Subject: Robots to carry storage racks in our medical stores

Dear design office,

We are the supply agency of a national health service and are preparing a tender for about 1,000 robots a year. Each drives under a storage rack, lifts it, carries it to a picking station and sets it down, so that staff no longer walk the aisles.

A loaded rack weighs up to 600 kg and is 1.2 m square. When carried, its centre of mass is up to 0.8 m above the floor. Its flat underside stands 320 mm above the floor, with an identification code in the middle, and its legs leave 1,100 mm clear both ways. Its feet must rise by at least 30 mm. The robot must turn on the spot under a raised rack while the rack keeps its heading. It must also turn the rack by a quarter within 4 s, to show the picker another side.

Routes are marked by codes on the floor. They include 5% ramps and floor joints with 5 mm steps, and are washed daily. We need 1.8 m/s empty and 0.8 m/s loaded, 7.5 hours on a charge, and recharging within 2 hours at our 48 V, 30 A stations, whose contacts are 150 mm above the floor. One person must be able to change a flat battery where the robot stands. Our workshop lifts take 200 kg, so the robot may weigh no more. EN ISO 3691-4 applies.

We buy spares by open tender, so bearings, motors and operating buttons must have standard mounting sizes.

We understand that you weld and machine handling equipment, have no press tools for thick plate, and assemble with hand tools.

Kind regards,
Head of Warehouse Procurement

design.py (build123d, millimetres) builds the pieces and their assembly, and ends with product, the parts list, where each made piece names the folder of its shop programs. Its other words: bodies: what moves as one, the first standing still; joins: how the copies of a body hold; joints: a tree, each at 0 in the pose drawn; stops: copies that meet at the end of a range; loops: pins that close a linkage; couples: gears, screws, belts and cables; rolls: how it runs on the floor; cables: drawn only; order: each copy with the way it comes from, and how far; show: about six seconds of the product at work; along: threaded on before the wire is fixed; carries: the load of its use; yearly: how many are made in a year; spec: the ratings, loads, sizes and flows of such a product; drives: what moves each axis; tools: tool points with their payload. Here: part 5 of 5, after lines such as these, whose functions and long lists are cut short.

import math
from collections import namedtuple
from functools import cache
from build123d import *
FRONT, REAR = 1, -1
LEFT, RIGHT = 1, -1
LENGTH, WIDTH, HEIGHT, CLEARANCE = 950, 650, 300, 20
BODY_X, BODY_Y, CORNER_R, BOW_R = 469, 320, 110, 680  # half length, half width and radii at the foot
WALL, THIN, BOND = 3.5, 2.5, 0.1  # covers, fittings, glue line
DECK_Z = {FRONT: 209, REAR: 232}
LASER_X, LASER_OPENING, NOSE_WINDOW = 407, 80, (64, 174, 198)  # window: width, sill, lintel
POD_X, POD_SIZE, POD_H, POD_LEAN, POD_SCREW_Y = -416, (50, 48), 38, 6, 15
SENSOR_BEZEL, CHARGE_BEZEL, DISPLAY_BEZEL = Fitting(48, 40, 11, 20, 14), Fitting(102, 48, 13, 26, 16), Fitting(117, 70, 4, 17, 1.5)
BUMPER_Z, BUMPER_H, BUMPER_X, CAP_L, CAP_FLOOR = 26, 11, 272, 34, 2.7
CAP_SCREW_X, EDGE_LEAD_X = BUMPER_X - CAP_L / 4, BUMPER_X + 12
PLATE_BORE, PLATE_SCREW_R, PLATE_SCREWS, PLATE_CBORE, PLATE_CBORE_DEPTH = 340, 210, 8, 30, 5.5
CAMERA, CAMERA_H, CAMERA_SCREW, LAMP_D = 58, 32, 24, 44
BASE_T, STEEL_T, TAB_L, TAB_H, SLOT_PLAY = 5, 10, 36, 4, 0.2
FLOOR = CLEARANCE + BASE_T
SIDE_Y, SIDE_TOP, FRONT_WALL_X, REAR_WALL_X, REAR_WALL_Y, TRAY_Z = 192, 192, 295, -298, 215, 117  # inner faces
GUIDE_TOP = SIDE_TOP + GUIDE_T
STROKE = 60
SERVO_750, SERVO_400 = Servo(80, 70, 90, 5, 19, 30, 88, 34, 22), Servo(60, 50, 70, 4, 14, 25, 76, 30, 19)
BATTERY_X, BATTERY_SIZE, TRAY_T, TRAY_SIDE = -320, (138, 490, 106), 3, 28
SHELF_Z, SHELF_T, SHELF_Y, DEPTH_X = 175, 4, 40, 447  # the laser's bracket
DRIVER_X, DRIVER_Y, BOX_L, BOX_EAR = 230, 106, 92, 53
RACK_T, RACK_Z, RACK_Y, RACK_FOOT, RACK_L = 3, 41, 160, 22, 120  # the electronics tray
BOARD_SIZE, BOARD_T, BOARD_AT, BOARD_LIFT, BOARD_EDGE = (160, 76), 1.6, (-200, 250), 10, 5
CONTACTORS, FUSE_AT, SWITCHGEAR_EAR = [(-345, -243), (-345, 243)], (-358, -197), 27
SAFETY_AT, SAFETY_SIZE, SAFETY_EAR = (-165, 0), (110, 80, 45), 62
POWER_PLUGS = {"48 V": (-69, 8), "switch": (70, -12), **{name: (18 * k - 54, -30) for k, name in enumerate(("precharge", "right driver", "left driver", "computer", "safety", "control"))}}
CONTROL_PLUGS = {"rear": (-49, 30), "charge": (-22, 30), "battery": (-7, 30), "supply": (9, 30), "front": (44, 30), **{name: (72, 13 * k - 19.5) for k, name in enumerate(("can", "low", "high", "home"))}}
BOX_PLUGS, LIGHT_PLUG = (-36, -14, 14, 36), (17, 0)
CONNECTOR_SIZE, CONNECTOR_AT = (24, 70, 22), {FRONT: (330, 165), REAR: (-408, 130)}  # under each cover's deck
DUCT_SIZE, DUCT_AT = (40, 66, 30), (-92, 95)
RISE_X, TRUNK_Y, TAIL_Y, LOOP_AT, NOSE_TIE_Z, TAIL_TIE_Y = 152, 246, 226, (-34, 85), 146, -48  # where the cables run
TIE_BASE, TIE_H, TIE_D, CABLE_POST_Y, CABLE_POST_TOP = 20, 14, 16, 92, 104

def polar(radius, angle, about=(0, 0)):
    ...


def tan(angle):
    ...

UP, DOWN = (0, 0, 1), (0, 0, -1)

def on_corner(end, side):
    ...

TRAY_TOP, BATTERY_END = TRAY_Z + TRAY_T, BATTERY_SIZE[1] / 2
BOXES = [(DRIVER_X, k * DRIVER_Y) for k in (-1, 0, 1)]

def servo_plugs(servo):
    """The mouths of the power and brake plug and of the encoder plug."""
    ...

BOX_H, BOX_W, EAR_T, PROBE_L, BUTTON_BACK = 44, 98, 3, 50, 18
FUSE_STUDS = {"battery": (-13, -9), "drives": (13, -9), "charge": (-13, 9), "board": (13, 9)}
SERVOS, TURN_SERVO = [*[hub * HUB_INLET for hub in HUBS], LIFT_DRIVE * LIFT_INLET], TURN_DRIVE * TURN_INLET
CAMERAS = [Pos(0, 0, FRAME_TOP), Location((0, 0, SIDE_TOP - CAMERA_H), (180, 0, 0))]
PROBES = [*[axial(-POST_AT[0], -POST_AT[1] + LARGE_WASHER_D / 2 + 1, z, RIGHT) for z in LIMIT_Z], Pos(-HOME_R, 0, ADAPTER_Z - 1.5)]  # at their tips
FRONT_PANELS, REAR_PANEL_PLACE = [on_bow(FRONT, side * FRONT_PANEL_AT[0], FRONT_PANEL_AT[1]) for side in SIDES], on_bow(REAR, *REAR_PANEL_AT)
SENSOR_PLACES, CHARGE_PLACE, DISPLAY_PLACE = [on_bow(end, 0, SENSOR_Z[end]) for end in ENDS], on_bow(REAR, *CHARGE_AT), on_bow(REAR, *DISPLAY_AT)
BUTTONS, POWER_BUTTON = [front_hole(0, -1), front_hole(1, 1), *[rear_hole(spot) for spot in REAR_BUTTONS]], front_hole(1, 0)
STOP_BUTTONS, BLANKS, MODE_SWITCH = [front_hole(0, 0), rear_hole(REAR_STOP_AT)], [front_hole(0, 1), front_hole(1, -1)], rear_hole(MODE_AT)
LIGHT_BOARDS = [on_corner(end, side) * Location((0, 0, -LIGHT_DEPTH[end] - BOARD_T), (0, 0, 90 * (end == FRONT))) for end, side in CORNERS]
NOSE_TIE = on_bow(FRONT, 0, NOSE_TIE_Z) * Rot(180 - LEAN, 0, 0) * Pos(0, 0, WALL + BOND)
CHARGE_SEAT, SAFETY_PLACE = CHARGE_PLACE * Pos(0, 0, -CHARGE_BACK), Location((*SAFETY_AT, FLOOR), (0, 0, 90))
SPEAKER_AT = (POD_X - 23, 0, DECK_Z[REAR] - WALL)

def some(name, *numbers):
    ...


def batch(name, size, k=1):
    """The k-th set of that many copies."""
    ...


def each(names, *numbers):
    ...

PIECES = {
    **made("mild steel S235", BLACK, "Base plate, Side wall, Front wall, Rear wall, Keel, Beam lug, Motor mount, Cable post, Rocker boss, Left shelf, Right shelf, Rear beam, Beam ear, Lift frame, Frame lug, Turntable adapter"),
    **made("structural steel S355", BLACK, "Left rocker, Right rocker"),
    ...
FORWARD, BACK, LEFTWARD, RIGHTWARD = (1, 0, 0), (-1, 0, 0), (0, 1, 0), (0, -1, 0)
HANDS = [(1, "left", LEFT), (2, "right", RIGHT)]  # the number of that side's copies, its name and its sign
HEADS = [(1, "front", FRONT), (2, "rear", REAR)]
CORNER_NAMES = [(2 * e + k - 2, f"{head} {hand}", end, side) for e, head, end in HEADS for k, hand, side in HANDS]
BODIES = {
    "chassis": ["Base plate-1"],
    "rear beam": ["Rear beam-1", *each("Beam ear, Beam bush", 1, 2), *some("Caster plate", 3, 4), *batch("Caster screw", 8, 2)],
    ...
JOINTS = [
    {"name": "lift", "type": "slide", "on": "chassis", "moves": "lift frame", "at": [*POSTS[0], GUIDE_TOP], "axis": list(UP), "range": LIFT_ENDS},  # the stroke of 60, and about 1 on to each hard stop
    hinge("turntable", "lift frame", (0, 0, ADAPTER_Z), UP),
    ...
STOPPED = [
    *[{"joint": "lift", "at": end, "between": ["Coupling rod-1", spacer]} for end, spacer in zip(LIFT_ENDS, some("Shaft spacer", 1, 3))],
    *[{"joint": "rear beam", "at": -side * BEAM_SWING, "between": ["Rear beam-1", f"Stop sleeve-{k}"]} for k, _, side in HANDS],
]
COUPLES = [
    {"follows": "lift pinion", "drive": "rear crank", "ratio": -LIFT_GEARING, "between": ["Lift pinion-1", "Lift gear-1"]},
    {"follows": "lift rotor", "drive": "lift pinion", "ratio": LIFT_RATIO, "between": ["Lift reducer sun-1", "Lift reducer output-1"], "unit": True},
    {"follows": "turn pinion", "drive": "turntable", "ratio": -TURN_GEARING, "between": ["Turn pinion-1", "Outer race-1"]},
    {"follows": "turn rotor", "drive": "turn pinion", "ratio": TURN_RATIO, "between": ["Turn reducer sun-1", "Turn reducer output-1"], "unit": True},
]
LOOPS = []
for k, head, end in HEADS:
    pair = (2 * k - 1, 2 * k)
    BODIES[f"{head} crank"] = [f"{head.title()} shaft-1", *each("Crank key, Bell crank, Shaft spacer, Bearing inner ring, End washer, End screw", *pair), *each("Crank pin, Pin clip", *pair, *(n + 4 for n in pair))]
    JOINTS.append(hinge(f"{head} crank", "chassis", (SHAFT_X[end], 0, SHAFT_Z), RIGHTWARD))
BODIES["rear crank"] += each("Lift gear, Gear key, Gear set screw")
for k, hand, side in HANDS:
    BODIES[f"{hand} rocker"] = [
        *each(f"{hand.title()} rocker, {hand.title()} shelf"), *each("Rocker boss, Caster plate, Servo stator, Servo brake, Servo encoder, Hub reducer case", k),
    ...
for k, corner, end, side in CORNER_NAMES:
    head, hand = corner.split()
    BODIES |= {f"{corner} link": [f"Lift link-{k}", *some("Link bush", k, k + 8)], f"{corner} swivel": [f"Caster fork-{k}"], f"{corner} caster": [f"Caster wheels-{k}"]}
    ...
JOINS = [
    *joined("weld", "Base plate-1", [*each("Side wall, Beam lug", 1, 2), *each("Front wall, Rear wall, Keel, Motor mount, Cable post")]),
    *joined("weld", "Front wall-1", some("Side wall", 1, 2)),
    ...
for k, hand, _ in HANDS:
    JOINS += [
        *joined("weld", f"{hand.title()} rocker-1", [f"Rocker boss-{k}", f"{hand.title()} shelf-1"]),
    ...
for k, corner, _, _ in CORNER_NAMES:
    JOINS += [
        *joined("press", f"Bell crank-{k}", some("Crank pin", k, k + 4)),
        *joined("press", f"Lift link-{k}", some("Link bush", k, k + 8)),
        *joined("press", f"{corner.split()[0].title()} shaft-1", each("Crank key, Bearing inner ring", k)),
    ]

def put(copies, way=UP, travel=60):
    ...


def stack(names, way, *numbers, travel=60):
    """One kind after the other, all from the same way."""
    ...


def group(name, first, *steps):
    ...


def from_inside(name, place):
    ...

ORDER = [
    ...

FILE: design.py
    group(
        "rear cover", "Rear cover-1", *[from_inside(f"rear {hand} light", on_corner(REAR, side)) for _, hand, side in HANDS],
        put("Antenna-1"), put("Antenna pod-1"), put(some("Pod screw", 1, 2), DOWN), put(["Speaker-1", "Cover connector-2", "Cable tie-8"], DOWN, 20),
        from_inside("rear panel", REAR_PANEL_PLACE), from_inside("display", DISPLAY_PLACE), put("Charge bezel-1", FORWARD, 40), from_inside("rear sensor", SENSOR_PLACES[1]),
        put("Arch trim-1", LEFTWARD), put("Mirrored arch trim-2", RIGHTWARD),
    ),
    *[put(f"@{head} cover", (end, 0, 0), 500) for _, head, end in HEADS], put(batch("Cover screw", 8)),
    group("latch", "Battery latch-1", put("Battery buffer-1", RIGHTWARD), put("Buffer nut-1", LEFTWARD)),
    put("Battery-1", LEFTWARD, 600), put("@latch", LEFTWARD, 100), {"put": some("Latch screw", 1, 2), "path": [[0, 0, 12], [0, 80, 0]]}, put("Hatch-1", LEFTWARD, 100), put(some("Hatch screw", 1, 2)),
    *stack("Front shroud, Rear shroud", UP, travel=120), put(batch("Shroud screw", 8), UP, 80),
    *stack("Top plate, Label plate", UP), put(batch("Plate screw", PLATE_SCREWS)),
]


# Rails
#   48 V, 80 A:   battery (24 Ah, with its own protection and thermistor) > 80 A fuse > main contactor > both servo drivers, 25 A an axis (60 A peak).
#   48 V, 30 A:   charge port > charge contactor > 40 A fuse > battery, in thin-walled leads of 6 mm2. The port is dead until the control board, once docked, closes that contactor.
#   48 V, 2.3 A:  battery > 5 A fuse > power board > power button > its two converters, the drivers' logic and brake supply, and the precharge relay.
#   24 V, 1.7 A:  safety controller, laser, contactor coils, control board, lights, proximity switches and range sensors: 0.9 A in all.
#   12 V, 3.3 A:  computer, and through its ports the three cameras and the display: 24 W in all.
#   The control board closes the precharge relay only for the second before the main contactor; with both open, the drivers' bus is cut off.
# Loads and inputs
#   Right wheel and lift motor, with their brakes and encoders: right driver. Left wheel and turn motor, likewise: left driver.
#   Each motor has an orange lead (three phases, earth, two brake cores) and a green one (encoder).
#   Proximity switches, range sensors, light boards, precharge relay and charge contactor: control board.
#   CAN: battery > control board > safety controller > left driver > computer > right driver. Laser's scan, cameras, display, antenna and speaker: computer. There is no fan.
#   The battery's wake contact is bridged to its signal ground in the socket, so the pack is live only when it is pushed home.
#   Only the heavy 48 V leads are single cores; every other lead is a sheathed cable that carries its own return.
#   Static drains from the chassis through the drivers, the wheel motors' earth cores, the rockers and the antistatic casters to the floor.
# Stop circuit, all on the safety controller, in two pulsed channels
#   Inputs: both stop buttons, both safety edges, the laser's two OSSDs, mode switch, a reset and a release button at each end, the main contactor's mirror contact.
#   Outputs: main contactor, the laser's field, and for each driver its quick stop, torque enable, brake enable and wheel brake release.
#   The robot runs at 2 m/s empty and 1 m/s loaded, at 0.1 m/s backward, and through loaded bends with no more than 0.75 m/s2 sideways.
#   On a trip the motors brake it at the rate that the measured wet grip allows, 1.5 m/s2 at most; at rest, or when the time for that rate is up, brakes close and torque and contactor drop.
#   Lift and turntable are braked at once. The stop stays latched until a reset button is let go and the mirror contact has shown the contactor open.
#   With the mode switch at "recover", a held reset button mutes edges and laser for driving off or lowering at a safe 0.1 m/s; the stop buttons still act.
#   A held release button opens the two wheel brakes with the torque off, in any stop, so that the robot can be pushed. A flat battery is changed first.
# All leads of a cover end in its connector. The front one is plugged while the cover stands 150 short of home, on a loop of 200; the rear one through the hatch.
# The four leads of the lift frame lie in free loops between a plug or tie on it and a tie on the chassis; their corners are shared out between the two
PLUS, MINUS, PHASES, ENCODER, SIGNAL, SAFETY, DATA = "red rubber", "black rubber", "orange rubber", "green rubber", "grey rubber", "yellow rubber", "blue rubber"
BEND = 3.3  # radius, in diameters
LANE_Z, CROSS_X, WINDOW_RISE = FLOOR + 3.5, DUCT_AT[0], 36  # on the floor, across the chassis, and from the ducts up to the side walls' windows
TRUNK_Z, LOOP_Z, RACK_LANE = SIDE_TOP - TIE_H, GUIDE_TOP + TIE_H, RACK_Z + BOX_H + 5  # under the guide deck's edge, over the guide deck, and over the drivers
UNDER_Z, TAIL_X = TRAY_Z - TIE_H, -403  # under the battery tray, and up behind it

def cable(d, finish, *route):
    """A cable along a run of corners, which it rounds; a body's name stands before the corners that ride on it."""
    body, corners, points = "chassis", [], []
    for item in route:
        if isinstance(item, str):
            body = item
        else:
            corners.append((body, Vector(item)))
    ways = [(b - a).normalized() for (_, a), (_, b) in zip(corners, corners[1:])]
    for (body, corner), before, after in zip(corners, [ways[0], *ways], [*ways, ways[-1]]):
        reach = BEND * d * tan(before.get_angle(after) / 2)
        points += [(body, corner - before * reach, before), (body, corner + after * reach, after)][reach < 0.01:]
    return {"d": d, "finish": finish, "through": [[body, [round(v, 2) for v in point], [round(v, 3) for v in way]] for body, point, way in points]}


def leaving(place, point, way, reach):
    """A terminal of the unit at that place, and the first corner of its lead."""
    return [(place * Pos(Vector(point) + Vector(way) * step)).position for step in (0, reach)]


def from_motor(place, servo, plug, reach):
    return leaving(place, servo_plugs(servo)[plug], FORWARD, reach)


def from_board(side, plug, z, dx=0, dy=0):
    x, y = (CONTROL_PLUGS if side == LEFT else POWER_PLUGS)[plug]
    return [(BOARD_AT[0] + x + dx, side * BOARD_AT[1] + y + dy, level) for level in (FLOOR + BOARD_LIFT + BOARD_T, z)]


def box_plug(box, plug, dy=0, dz=0):
    return DRIVER_X - BOX_L / 2 - 5, BOXES[box][1] + BOX_PLUGS[plug] + dy, RACK_Z + BOX_H - 11 + dz


def up_into(plug, x=RISE_X):
    """Off the floor and into a plug of a driver or of the computer."""
    return [(x, plug[1], LANE_Z), (x, *plug[1:]), plug]


def along_floor(x, y, plug):
    """Forward under the wheel motor, and over to a plug."""
    return [(x, y, LANE_Z), *([(78, y, LANE_Z), (118, plug[1], LANE_Z)] if y != plug[1] else []), *up_into(plug)]


def strand(k, points, pitch=3.5):
    """The k-th of nine leads in a bundle along these corners."""
    i, j = divmod(k, 3)
    return [Vector(p) + Vector(i - 1, j - 1, (i + j) % 3 - 1) * pitch for p in points]


def stud(unit, dx, dy, z):
    top = FLOOR + (30 if unit == FUSE_AT else 54)
    return [(unit[0] + dx, unit[1] + dy, level) for level in (top, z)]


def from_fuse(name, z):
    return stud(FUSE_AT, *FUSE_STUDS[name], z)


def from_socket(dx, z, reach=22):
    return [(BATTERY_X + dx, -BATTERY_END - 24 - step, z) for step in (0, reach)]


def drop(run, z):
    """The run, and on straight up or down to that height."""
    return [*run, (*tuple(run[-1])[:2], z)]


def slot(k):
    """The x and z of the k-th place in the ducts: five side by side, in three layers."""
    layer, place = divmod(k, 5)
    return CROSS_X + 7 * (place - 2), FLOOR + 7 * layer + 5


def duct_end(k, side):
    x, z = slot(k)
    return x, side * (DUCT_AT[1] + DUCT_SIZE[1] / 2 + 6), z


def window(k, side, reach=26):
    """Outward through a side wall's window."""
    x, z = slot(k)
    return [(x, side * y, z + WINDOW_RISE) for y in (SIDE_Y - 14, SIDE_Y + STEEL_T + reach)]


def outward(k, side, reach=26):
    return [duct_end(k, side), *window(k, side, reach)]


def to_board(run, side, plug, dx=0):
    """From a window, level over the board and down into a plug."""
    return [*run, *from_board(side, plug, run[-1][2], dx)[::-1]]


def from_safety(k, y):
    """Out of the safety controller at that y, and into the k-th place of the ducts."""
    x, z = slot(k)
    return [(SAFETY_AT[0] + SAFETY_SIZE[1] / 2 + 5, y, z), (x, y, z)]


def to_lane(k, side, y, plug):
    """Out of a duct, and forward on the floor."""
    x, z = slot(k)
    return [(x, side * y, z), *along_floor(x + 26, side * y, plug)]


def from_window(k, side, y, plug):
    """In through a window, down to the floor and forward."""
    x, z = slot(k)
    return [window(k, side)[1], (x, side * y, z + WINDOW_RISE), *along_floor(x, side * y, plug)]


def into_connector(end, k, way, reach=28):
    """Into a cover's connector: from the cover's own units at -Y, from the chassis at +Y."""
    (x, y), (i, j) = CONNECTOR_AT[end], divmod(k, 3)
    return [(x + 6 * (i - 1), y + way * (CONNECTOR_SIZE[1] / 2 + step), DECK_Z[end] - WALL - CONNECTOR_SIZE[2] / 2 + 5.5 * (j - 1)) for step in (reach, 0)]


def in_trunk(k, x, side=LEFT):
    """The place of the k-th of three leads under the guide deck's edge."""
    dy, dz = polar(4, 120 * k + 90)
    return x, side * (TRUNK_Y + 2 + dy), TRUNK_Z + dz


def front_loop(k):
    """Along the left flank, and through the service loop to the front cover."""
    y = TRUNK_Y + 34 + 6.5 * k
    return [in_trunk(k, 112), (155, y, 150), (155, y, 55), (255, y, 55), (255, y, 170), *into_connector(FRONT, 3 + k, LEFT, 40)]


def to_tail(k):
    """Under the battery tray, and up to the rear cover."""
    (x, y, z), = strand(k, [(TAIL_X, TAIL_Y, UNDER_Z)])
    head, end = into_connector(REAR, k, LEFT)
    return [(REAR_WALL_X + 18, y, z), (x, y, z), (x, y, end[2]), head, end]


def lift_loop(x, z, dx, y):
    """From under the lift frame round to the tie on the guide deck, and on over its rear edge."""
    return [(x, 0, z), "chassis", (x, y - 56, z), (LOOP_AT[0] + dx, y - 56, LOOP_Z), (LOOP_AT[0] + dx, y + 30, LOOP_Z), (LOOP_AT[0] + dx - 35, y + 30, LOOP_Z)]


def button_lead(place):
    """Front units are wired from behind, rear ones by their side plugs."""
    return leaving(place, (0, 0, -BUTTON_BACK), DOWN, 16) if place.position.X > 0 else leaving(place, (0, 11, 5 - BUTTON_BACK), (0, 1, 0), 8)


def light_lead(k):
    return leaving(LIGHT_BOARDS[k], (*LIGHT_PLUG, 0), DOWN, 17)


def to_laser(y, start):
    """Over the drivers and under the pivot shaft, up through the front wall, to a plug of the laser."""
    return [*start, (250, -50 - y, RACK_LANE), (268, -78 - y, 166), (338, -78 - y, 166), (340, -36, 189), *leaving(Pos(LASER_X, 0, SHELF_Z), (-39, y, 14), BACK, 28 + y / 2)[::-1]]


MAIN, CHARGER = CONTACTORS
CHARGE_LEADS = [leaving(CHARGE_SEAT, (4 * way, 0, -7), DOWN, 18) for way in (-1, 1)]
CABLES = [  # supply
    cable(7, PLUS, *drop(from_socket(-22, 148, 26), 100), *from_fuse("battery", 100)[::-1]),
    cable(6, PLUS, *from_fuse("drives", 106), *stud(MAIN, 0, -9, 106)[::-1]),
    cable(3, PLUS, *from_fuse("board", 68), (-318, -226, 68), *from_board(RIGHT, "48 V", 68, dy=2.5)[::-1]),
    cable(3, MINUS, *drop(from_socket(4, 126, 12), 72), *from_board(RIGHT, "48 V", 72, dy=-2.5)[::-1]),
    cable(3, PLUS, *stud(MAIN, 0, 11, 91), *from_board(RIGHT, "precharge", 91)[::-1]),
    cable(5, PLUS, *CHARGE_LEADS[0], (-410, 44, 126), (-402, 186, 126), (-400, 234, 98), *stud(CHARGER, 0, 9, 98)[::-1]),
    cable(5, PLUS, *stud(CHARGER, 0, -9, 104), (-398, 204, 104), (-398, 170, 134), (-398, -166, 134), (-408, -198, 92), *from_fuse("charge", 92)[::-1]),
    cable(5, MINUS, *CHARGE_LEADS[1], (-410, -44, 122), (-404, -196, 122), (-402, -236, 104), (-352, -290, 104), (-328, -291, 126), *from_socket(-8, 126)[:1]),
    cable(3, SIGNAL, *from_board(LEFT, "charge", 64), (CHARGER[0] + 45, CHARGER[1] + 8, 64), (CHARGER[0] + 19.5, CHARGER[1] + 8, 64)),
    cable(4, DATA, *drop(from_socket(-8, 148, 16), 108), (-200, -262, 108), *to_board([*outward(5, RIGHT)[::-1], *outward(5, LEFT)], LEFT, "battery")),
    cable(4, SIGNAL, *to_board([*to_board(outward(0, RIGHT), RIGHT, "control")[::-1], *outward(0, LEFT)], LEFT, "supply")),
    cable(4, SIGNAL, *to_board(from_window(13, RIGHT, 165, box_plug(1, 0, -5))[::-1], RIGHT, "computer")),
    cable(4, SIGNAL, *to_board(outward(6, RIGHT), RIGHT, "switch")[::-1], *outward(6, LEFT), (slot(6)[0], TRUNK_Y - 6, TRUNK_Z), in_trunk(2, -50), *front_loop(2)),
]
CABLES += [  # stop circuit and CAN
    cable(4, SIGNAL, *to_board([*from_safety(1, -46), *outward(1, RIGHT)], RIGHT, "safety")),
    cable(4, SAFETY, *from_safety(10, -40), *outward(10, RIGHT, 32), (MAIN[0] + 70, MAIN[1] - 14, 81), (MAIN[0] + 45, MAIN[1] - 8, 62), (MAIN[0] + 19.5, MAIN[1] - 8, 62)),
    cable(3, SAFETY, *from_safety(11, -34), *outward(11, RIGHT, 38), (-150, -270, 81), (-262, -296, 76), (-EDGE_LEAD_X, -300, BUMPER_Z + 2), (-EDGE_LEAD_X, -BODY_Y, BUMPER_Z + 2)),
    cable(3, SAFETY, *from_safety(12, -28), *outward(12, RIGHT), (CROSS_X, -TRUNK_Y + 6, TRUNK_Z), *[in_trunk(0, x, RIGHT) for x in (-50, 130)], (EDGE_LEAD_X, -275, TRUNK_Z - 10), (EDGE_LEAD_X, -275, BUMPER_Z + 2), (EDGE_LEAD_X, -BODY_Y, BUMPER_Z + 2)),
    cable(4, SAFETY, *to_laser(8, [*from_safety(2, -22), *to_lane(2, RIGHT, 181, (RISE_X + 36, -181, RACK_LANE))])),
    cable(6, SAFETY, *from_safety(12, 30), *outward(12, LEFT), (CROSS_X, TRUNK_Y - 10, TRUNK_Z - 2), in_trunk(1, -50), *front_loop(1)),
    cable(6, SAFETY, *from_safety(11, 38), *outward(11, LEFT, 38), (-200, TAIL_Y + 12, UNDER_Z), *to_tail(0)),
    cable(4, DATA, *to_board([*from_safety(1, 46), *outward(1, LEFT)], LEFT, "can")),
    cable(4, DATA, *from_safety(2, 14), *to_lane(2, LEFT, 159, box_plug(2, 3, -4))),
    cable(3, DATA, box_plug(2, 3, -4, 5), *[(165, y, RACK_LANE) for y in (130, 52)], box_plug(1, 3, 5, 5)),
    cable(3, DATA, box_plug(0, 0, 4, 5), *[(165, y, RACK_LANE) for y in (-130, -52)], box_plug(1, 0, -5, 5)),
]
for k, hand, side in HANDS:
    box, plugs = 1 + side, range(4)[::side]  # that side's driver, and its plugs from the middle outward: wheel, second motor, 48 V, signals
    plus, minus, logic, enable = (box_plug(box, plugs[plug], side * dy, dz) for plug, dy, dz in ((2, -4, 0), (2, 4, 0), (3, 0, -5), (3, 5, 0)))
    if side == LEFT:
        ways = [[*outward(n, RIGHT, reach)[::-1], *to_lane(n, LEFT, y, plug)] for n, reach, y, plug in ((4, 30, 146, plus), (3, 38, 153, minus), (8, 26, 164, logic))]
    else:
        ways = [from_window(n, RIGHT, y, plug) for n, y, plug in ((9, 150, plus), (14, 157, minus), (7, 170, logic))]
    CABLES += [
        cable(6, PLUS, *stud(MAIN, 1.5 * side, 8, 102), (-290, -232 - 4 * side, 102), (-230, -232 - 4 * side, ways[0][0][2]), *ways[0]),
        cable(6, MINUS, *drop(from_socket(18 + 4 * side, 138), 88), (-240, -244 - 4 * side, 88), (-150, -244 - 4 * side, ways[1][0][2]), *ways[1]),
        cable(3, SIGNAL, *to_board(ways[2][::-1], RIGHT, f"{hand} driver")),
        cable(4, SAFETY, *from_safety(7, 6 * side), *to_lane(7, side, 173 - 4 * side, enable)),
    ]
    for plug, (d, finish) in enumerate(((8, PHASES), (6, ENCODER))):
        end = box_plug(box, plugs[0], side * (8 * plug - 4), 4 - 3 * side * (1 - 2 * plug))
        CABLES.append(cable(d, finish, f"{hand} rocker", *from_motor(SERVOS[k - 1], SERVO_750, plug, 10), "chassis", (RISE_X - 36, end[1] - side * 12, end[2]), (RISE_X + 8, *end[1:]), end))
for plug, (d, finish) in enumerate(((7, PHASES), (6, ENCODER))):
    lead, end, y = from_motor(SERVOS[2], SERVO_750, plug, 14), box_plug(0, 2, 8 * plug - 4, 8 - 8 * plug), 7 * plug - 142
    CABLES.append(cable(d, finish, *lead, *along_floor(-140, y, end)))
    lead, end = from_motor(TURN_SERVO, SERVO_400, plug, 24), box_plug(2, 1, 8 * plug - 4)
    CABLES.append(cable(7 - 2 * plug, finish, "lift frame", *lead, (lead[1].X, 30, lead[1].Z), "chassis", (RISE_X, end[1], lead[1].Z), (RISE_X, *end[1:]), end))
for probe, n, plug in ((PROBES[0], 13, "low"), (PROBES[1], 14, "high")):
    lead, (x, z) = leaving(probe, (0, 0, -PROBE_L), DOWN, 16), slot(n)
    CABLES.append(cable(3, SIGNAL, *to_board([*lead, (x, 22, 80), (x, 44, z), *outward(n, LEFT, 50)], LEFT, plug)))
CABLES += [  # sensors
    cable(3, SIGNAL, "lift frame", *leaving(PROBES[2], (0, 0, -PROBE_L), DOWN, 10.5), *to_board([*drop(lift_loop(-130, 216, -4, 112), 126), (CROSS_X + 8, 178, 126), (CROSS_X + 8, 246, 126)], LEFT, "home")),
    cable(5, DATA, "lift frame", *leaving(CAMERAS[0], (-CAMERA / 2 - 7, 0, 9 - CAMERA_H), BACK, 20), *drop(lift_loop(-120, 225, 2.5, 106), 150), (-62, 136, 90), *along_floor(-62, 136, box_plug(1, 3, 4))),
    cable(5, DATA, *leaving(CAMERAS[1], (-CAMERA / 2 - 7, 0, 9 - CAMERA_H), BACK, 22), (-58, 59, 160), *along_floor(-58, 59, box_plug(1, 3, -4))),
    cable(5, DATA, *to_laser(-8, [box_plug(1, 1), (150, *box_plug(1, 1)[1:]), (150, -50, RACK_LANE)])),
    cable(3, DATA, (DEPTH_X, -30, SHELF_Z + 10), (DEPTH_X, -46, SHELF_Z + 10), (420, -57, 162), (280, -57, 162), (250, -6, RACK_LANE + 4), (166, -8, RACK_LANE + 4), (166, *box_plug(1, 1, 6)[1:]), box_plug(1, 1, 6)),
    cable(6, SIGNAL, *from_board(LEFT, "front", TRUNK_Z + 4), in_trunk(0, -112), *front_loop(0)),
    cable(6, SIGNAL, *from_board(LEFT, "rear", UNDER_Z + 4), *to_tail(8)),
]
for k, n in enumerate((2, 4, 6)):  # display, antenna and speaker
    x, y = CROSS_X + 4 * k - 4, 174 + 4 * k
    CABLES.append(cable(3, DATA, *along_floor(x + 14, y, box_plug(1, 2, 5 * k - 5))[::-1], (x + 14, y, 112), (x + 8, TAIL_Y + 4 * k + 4, 112), (-230, TAIL_Y + 4 * k + 4, 112), *to_tail(n)))

# The covers' own leads
NOSE_LANE = [(NOSE_TIE * Pos(side * 30, 0, TIE_H)).position for side in (RIGHT, LEFT)]
for k, (d, finish, lead) in enumerate((
    (3, SAFETY, button_lead(BUTTONS[1])), (4, SIGNAL, button_lead(POWER_BUTTON)), (4, SIGNAL, light_lead(1)),
    (3, SAFETY, button_lead(BUTTONS[0])), (3, SAFETY, button_lead(STOP_BUTTONS[0])), (4, SIGNAL, light_lead(0)),
    (3, SIGNAL, leaving(SENSOR_PLACES[0], (0, 0, -SENSOR_BEZEL.depth - 6), DOWN, 16)),
)):
    across_nose = strand(k + 3, [(378, -150, NOSE_TIE_Z - 12), (400, -70, NOSE_TIE_Z - 6), *NOSE_LANE][k < 2:]) if k < 3 else strand(k, [(368, 150, 160)]) if k < 6 else []
    CABLES.append(cable(d, finish, *lead, *across_nose, *strand(k, [(368, 84, 170)]), *into_connector(FRONT, k, RIGHT)))
TAIL_LANE = (CONNECTOR_AT[REAR][0], TAIL_TIE_Y - 24, DECK_Z[REAR] - WALL - TIE_H)
for k, (d, finish, lead) in enumerate((
    *[(3, SAFETY, [*(lead := button_lead(place)), (TAIL_X, lead[1].Y, 200)]) for place in (BUTTONS[2], MODE_SWITCH, STOP_BUTTONS[1])],
    (3, SAFETY, leaving(BUTTONS[3], (-11, 0, 5 - BUTTON_BACK), BACK, 22)), (4, SIGNAL, [*light_lead(3), (-380, -236, 98), (TAIL_X + 2, -226, 104), (TAIL_X + 2, -226, 205)]),
    (3, SIGNAL, [*leaving(SENSOR_PLACES[1], (0, 3, -SENSOR_BEZEL.depth - 4.5), (0, 1, 0), 14), (-433, 62, 118), (-432, 62, 190)]),
    (3, DATA, leaving(DISPLAY_PLACE, (0, 0, -DISPLAY_BEZEL.depth - 6), DOWN, 12) + [(-412, 66, 170)]),
    (4, SIGNAL, [*light_lead(2), (-408, 214, 92), (-415, 180, 120), (-421, 64, 120)]),
)):
    CABLES.append(cable(d, finish, *lead, *(strand(k, [TAIL_LANE]) if k < 5 else []), *into_connector(REAR, k, RIGHT)))
for lead in ([(POD_X, 0, DECK_Z[REAR] - step) for step in (0, 14)], [(SPEAKER_AT[0] + 11 + step, 12, SPEAKER_AT[2] - 20) for step in (0, 12)]):
    CABLES.append(cable(3, DATA, *lead, *into_connector(REAR, 8, RIGHT)))

PAYLOAD, NET_MASS = 600, 172
product = {
    "name": "Under-rack lifting warehouse robot, 600 kg",
    "yearly": 1000,
    "pieces": PIECES,
    "bodies": BODIES,
    "joins": JOINS,
    "joints": JOINTS,
    "stops": STOPPED,
    "loops": LOOPS,
    "couples": COUPLES,
    "rolls": {"along": list(FORWARD), "wheels": [*[[f"{hand} wheel", f"Tyre-{k}"] for k, hand, _ in HANDS], *[[f"{corner} caster", f"Caster wheels-{k}"] for k, corner, _, _ in CORNER_NAMES]]},
    "drives": [  # the motors' torque through the gearing, at 95% (wheels) and 88%; the drivers limit the peaks of lift and turntable
        *[{"joint": f"{hand} wheel", "by": each("Servo stator, Servo rotor", k), "rated": 31, "peak": 95, "speed": 1390, "brake": True} for k, hand, _ in HANDS],
        {"joint": "lift", "by": each("Servo stator, Servo rotor", 3), "rated": 9000, "peak": 14000, "speed": 30, "brake": True},
        {"joint": "turntable", "by": each("Turn stator, Turn rotor"), "rated": 180, "peak": 360, "speed": 110, "brake": True},
    ],
    "tools": [{"on": "Top plate-1", "at": [0, 0, HEIGHT], "payload_kg": PAYLOAD}],
    "carries": [{"on": ["Top plate-1"], "newtons": round(9.81 * PAYLOAD)}],
    "cables": CABLES,
    "order": ORDER,
    "show": [
        {"move": {"roll": 500}, "seconds": 1.2},
        {"move": {"lift": STROKE}, "seconds": 2},
        {"move": {"turntable": 180}, "seconds": 1.8},
        {"move": {"roll": 0}, "seconds": 1.2},
        {"move": {"lift": 0}, "seconds": 2},
    ],
    "spec": {"size": [LENGTH, WIDTH, HEIGHT], "grams": 1000 * NET_MASS, "volts": 48, "run_hours": 7.5},
}
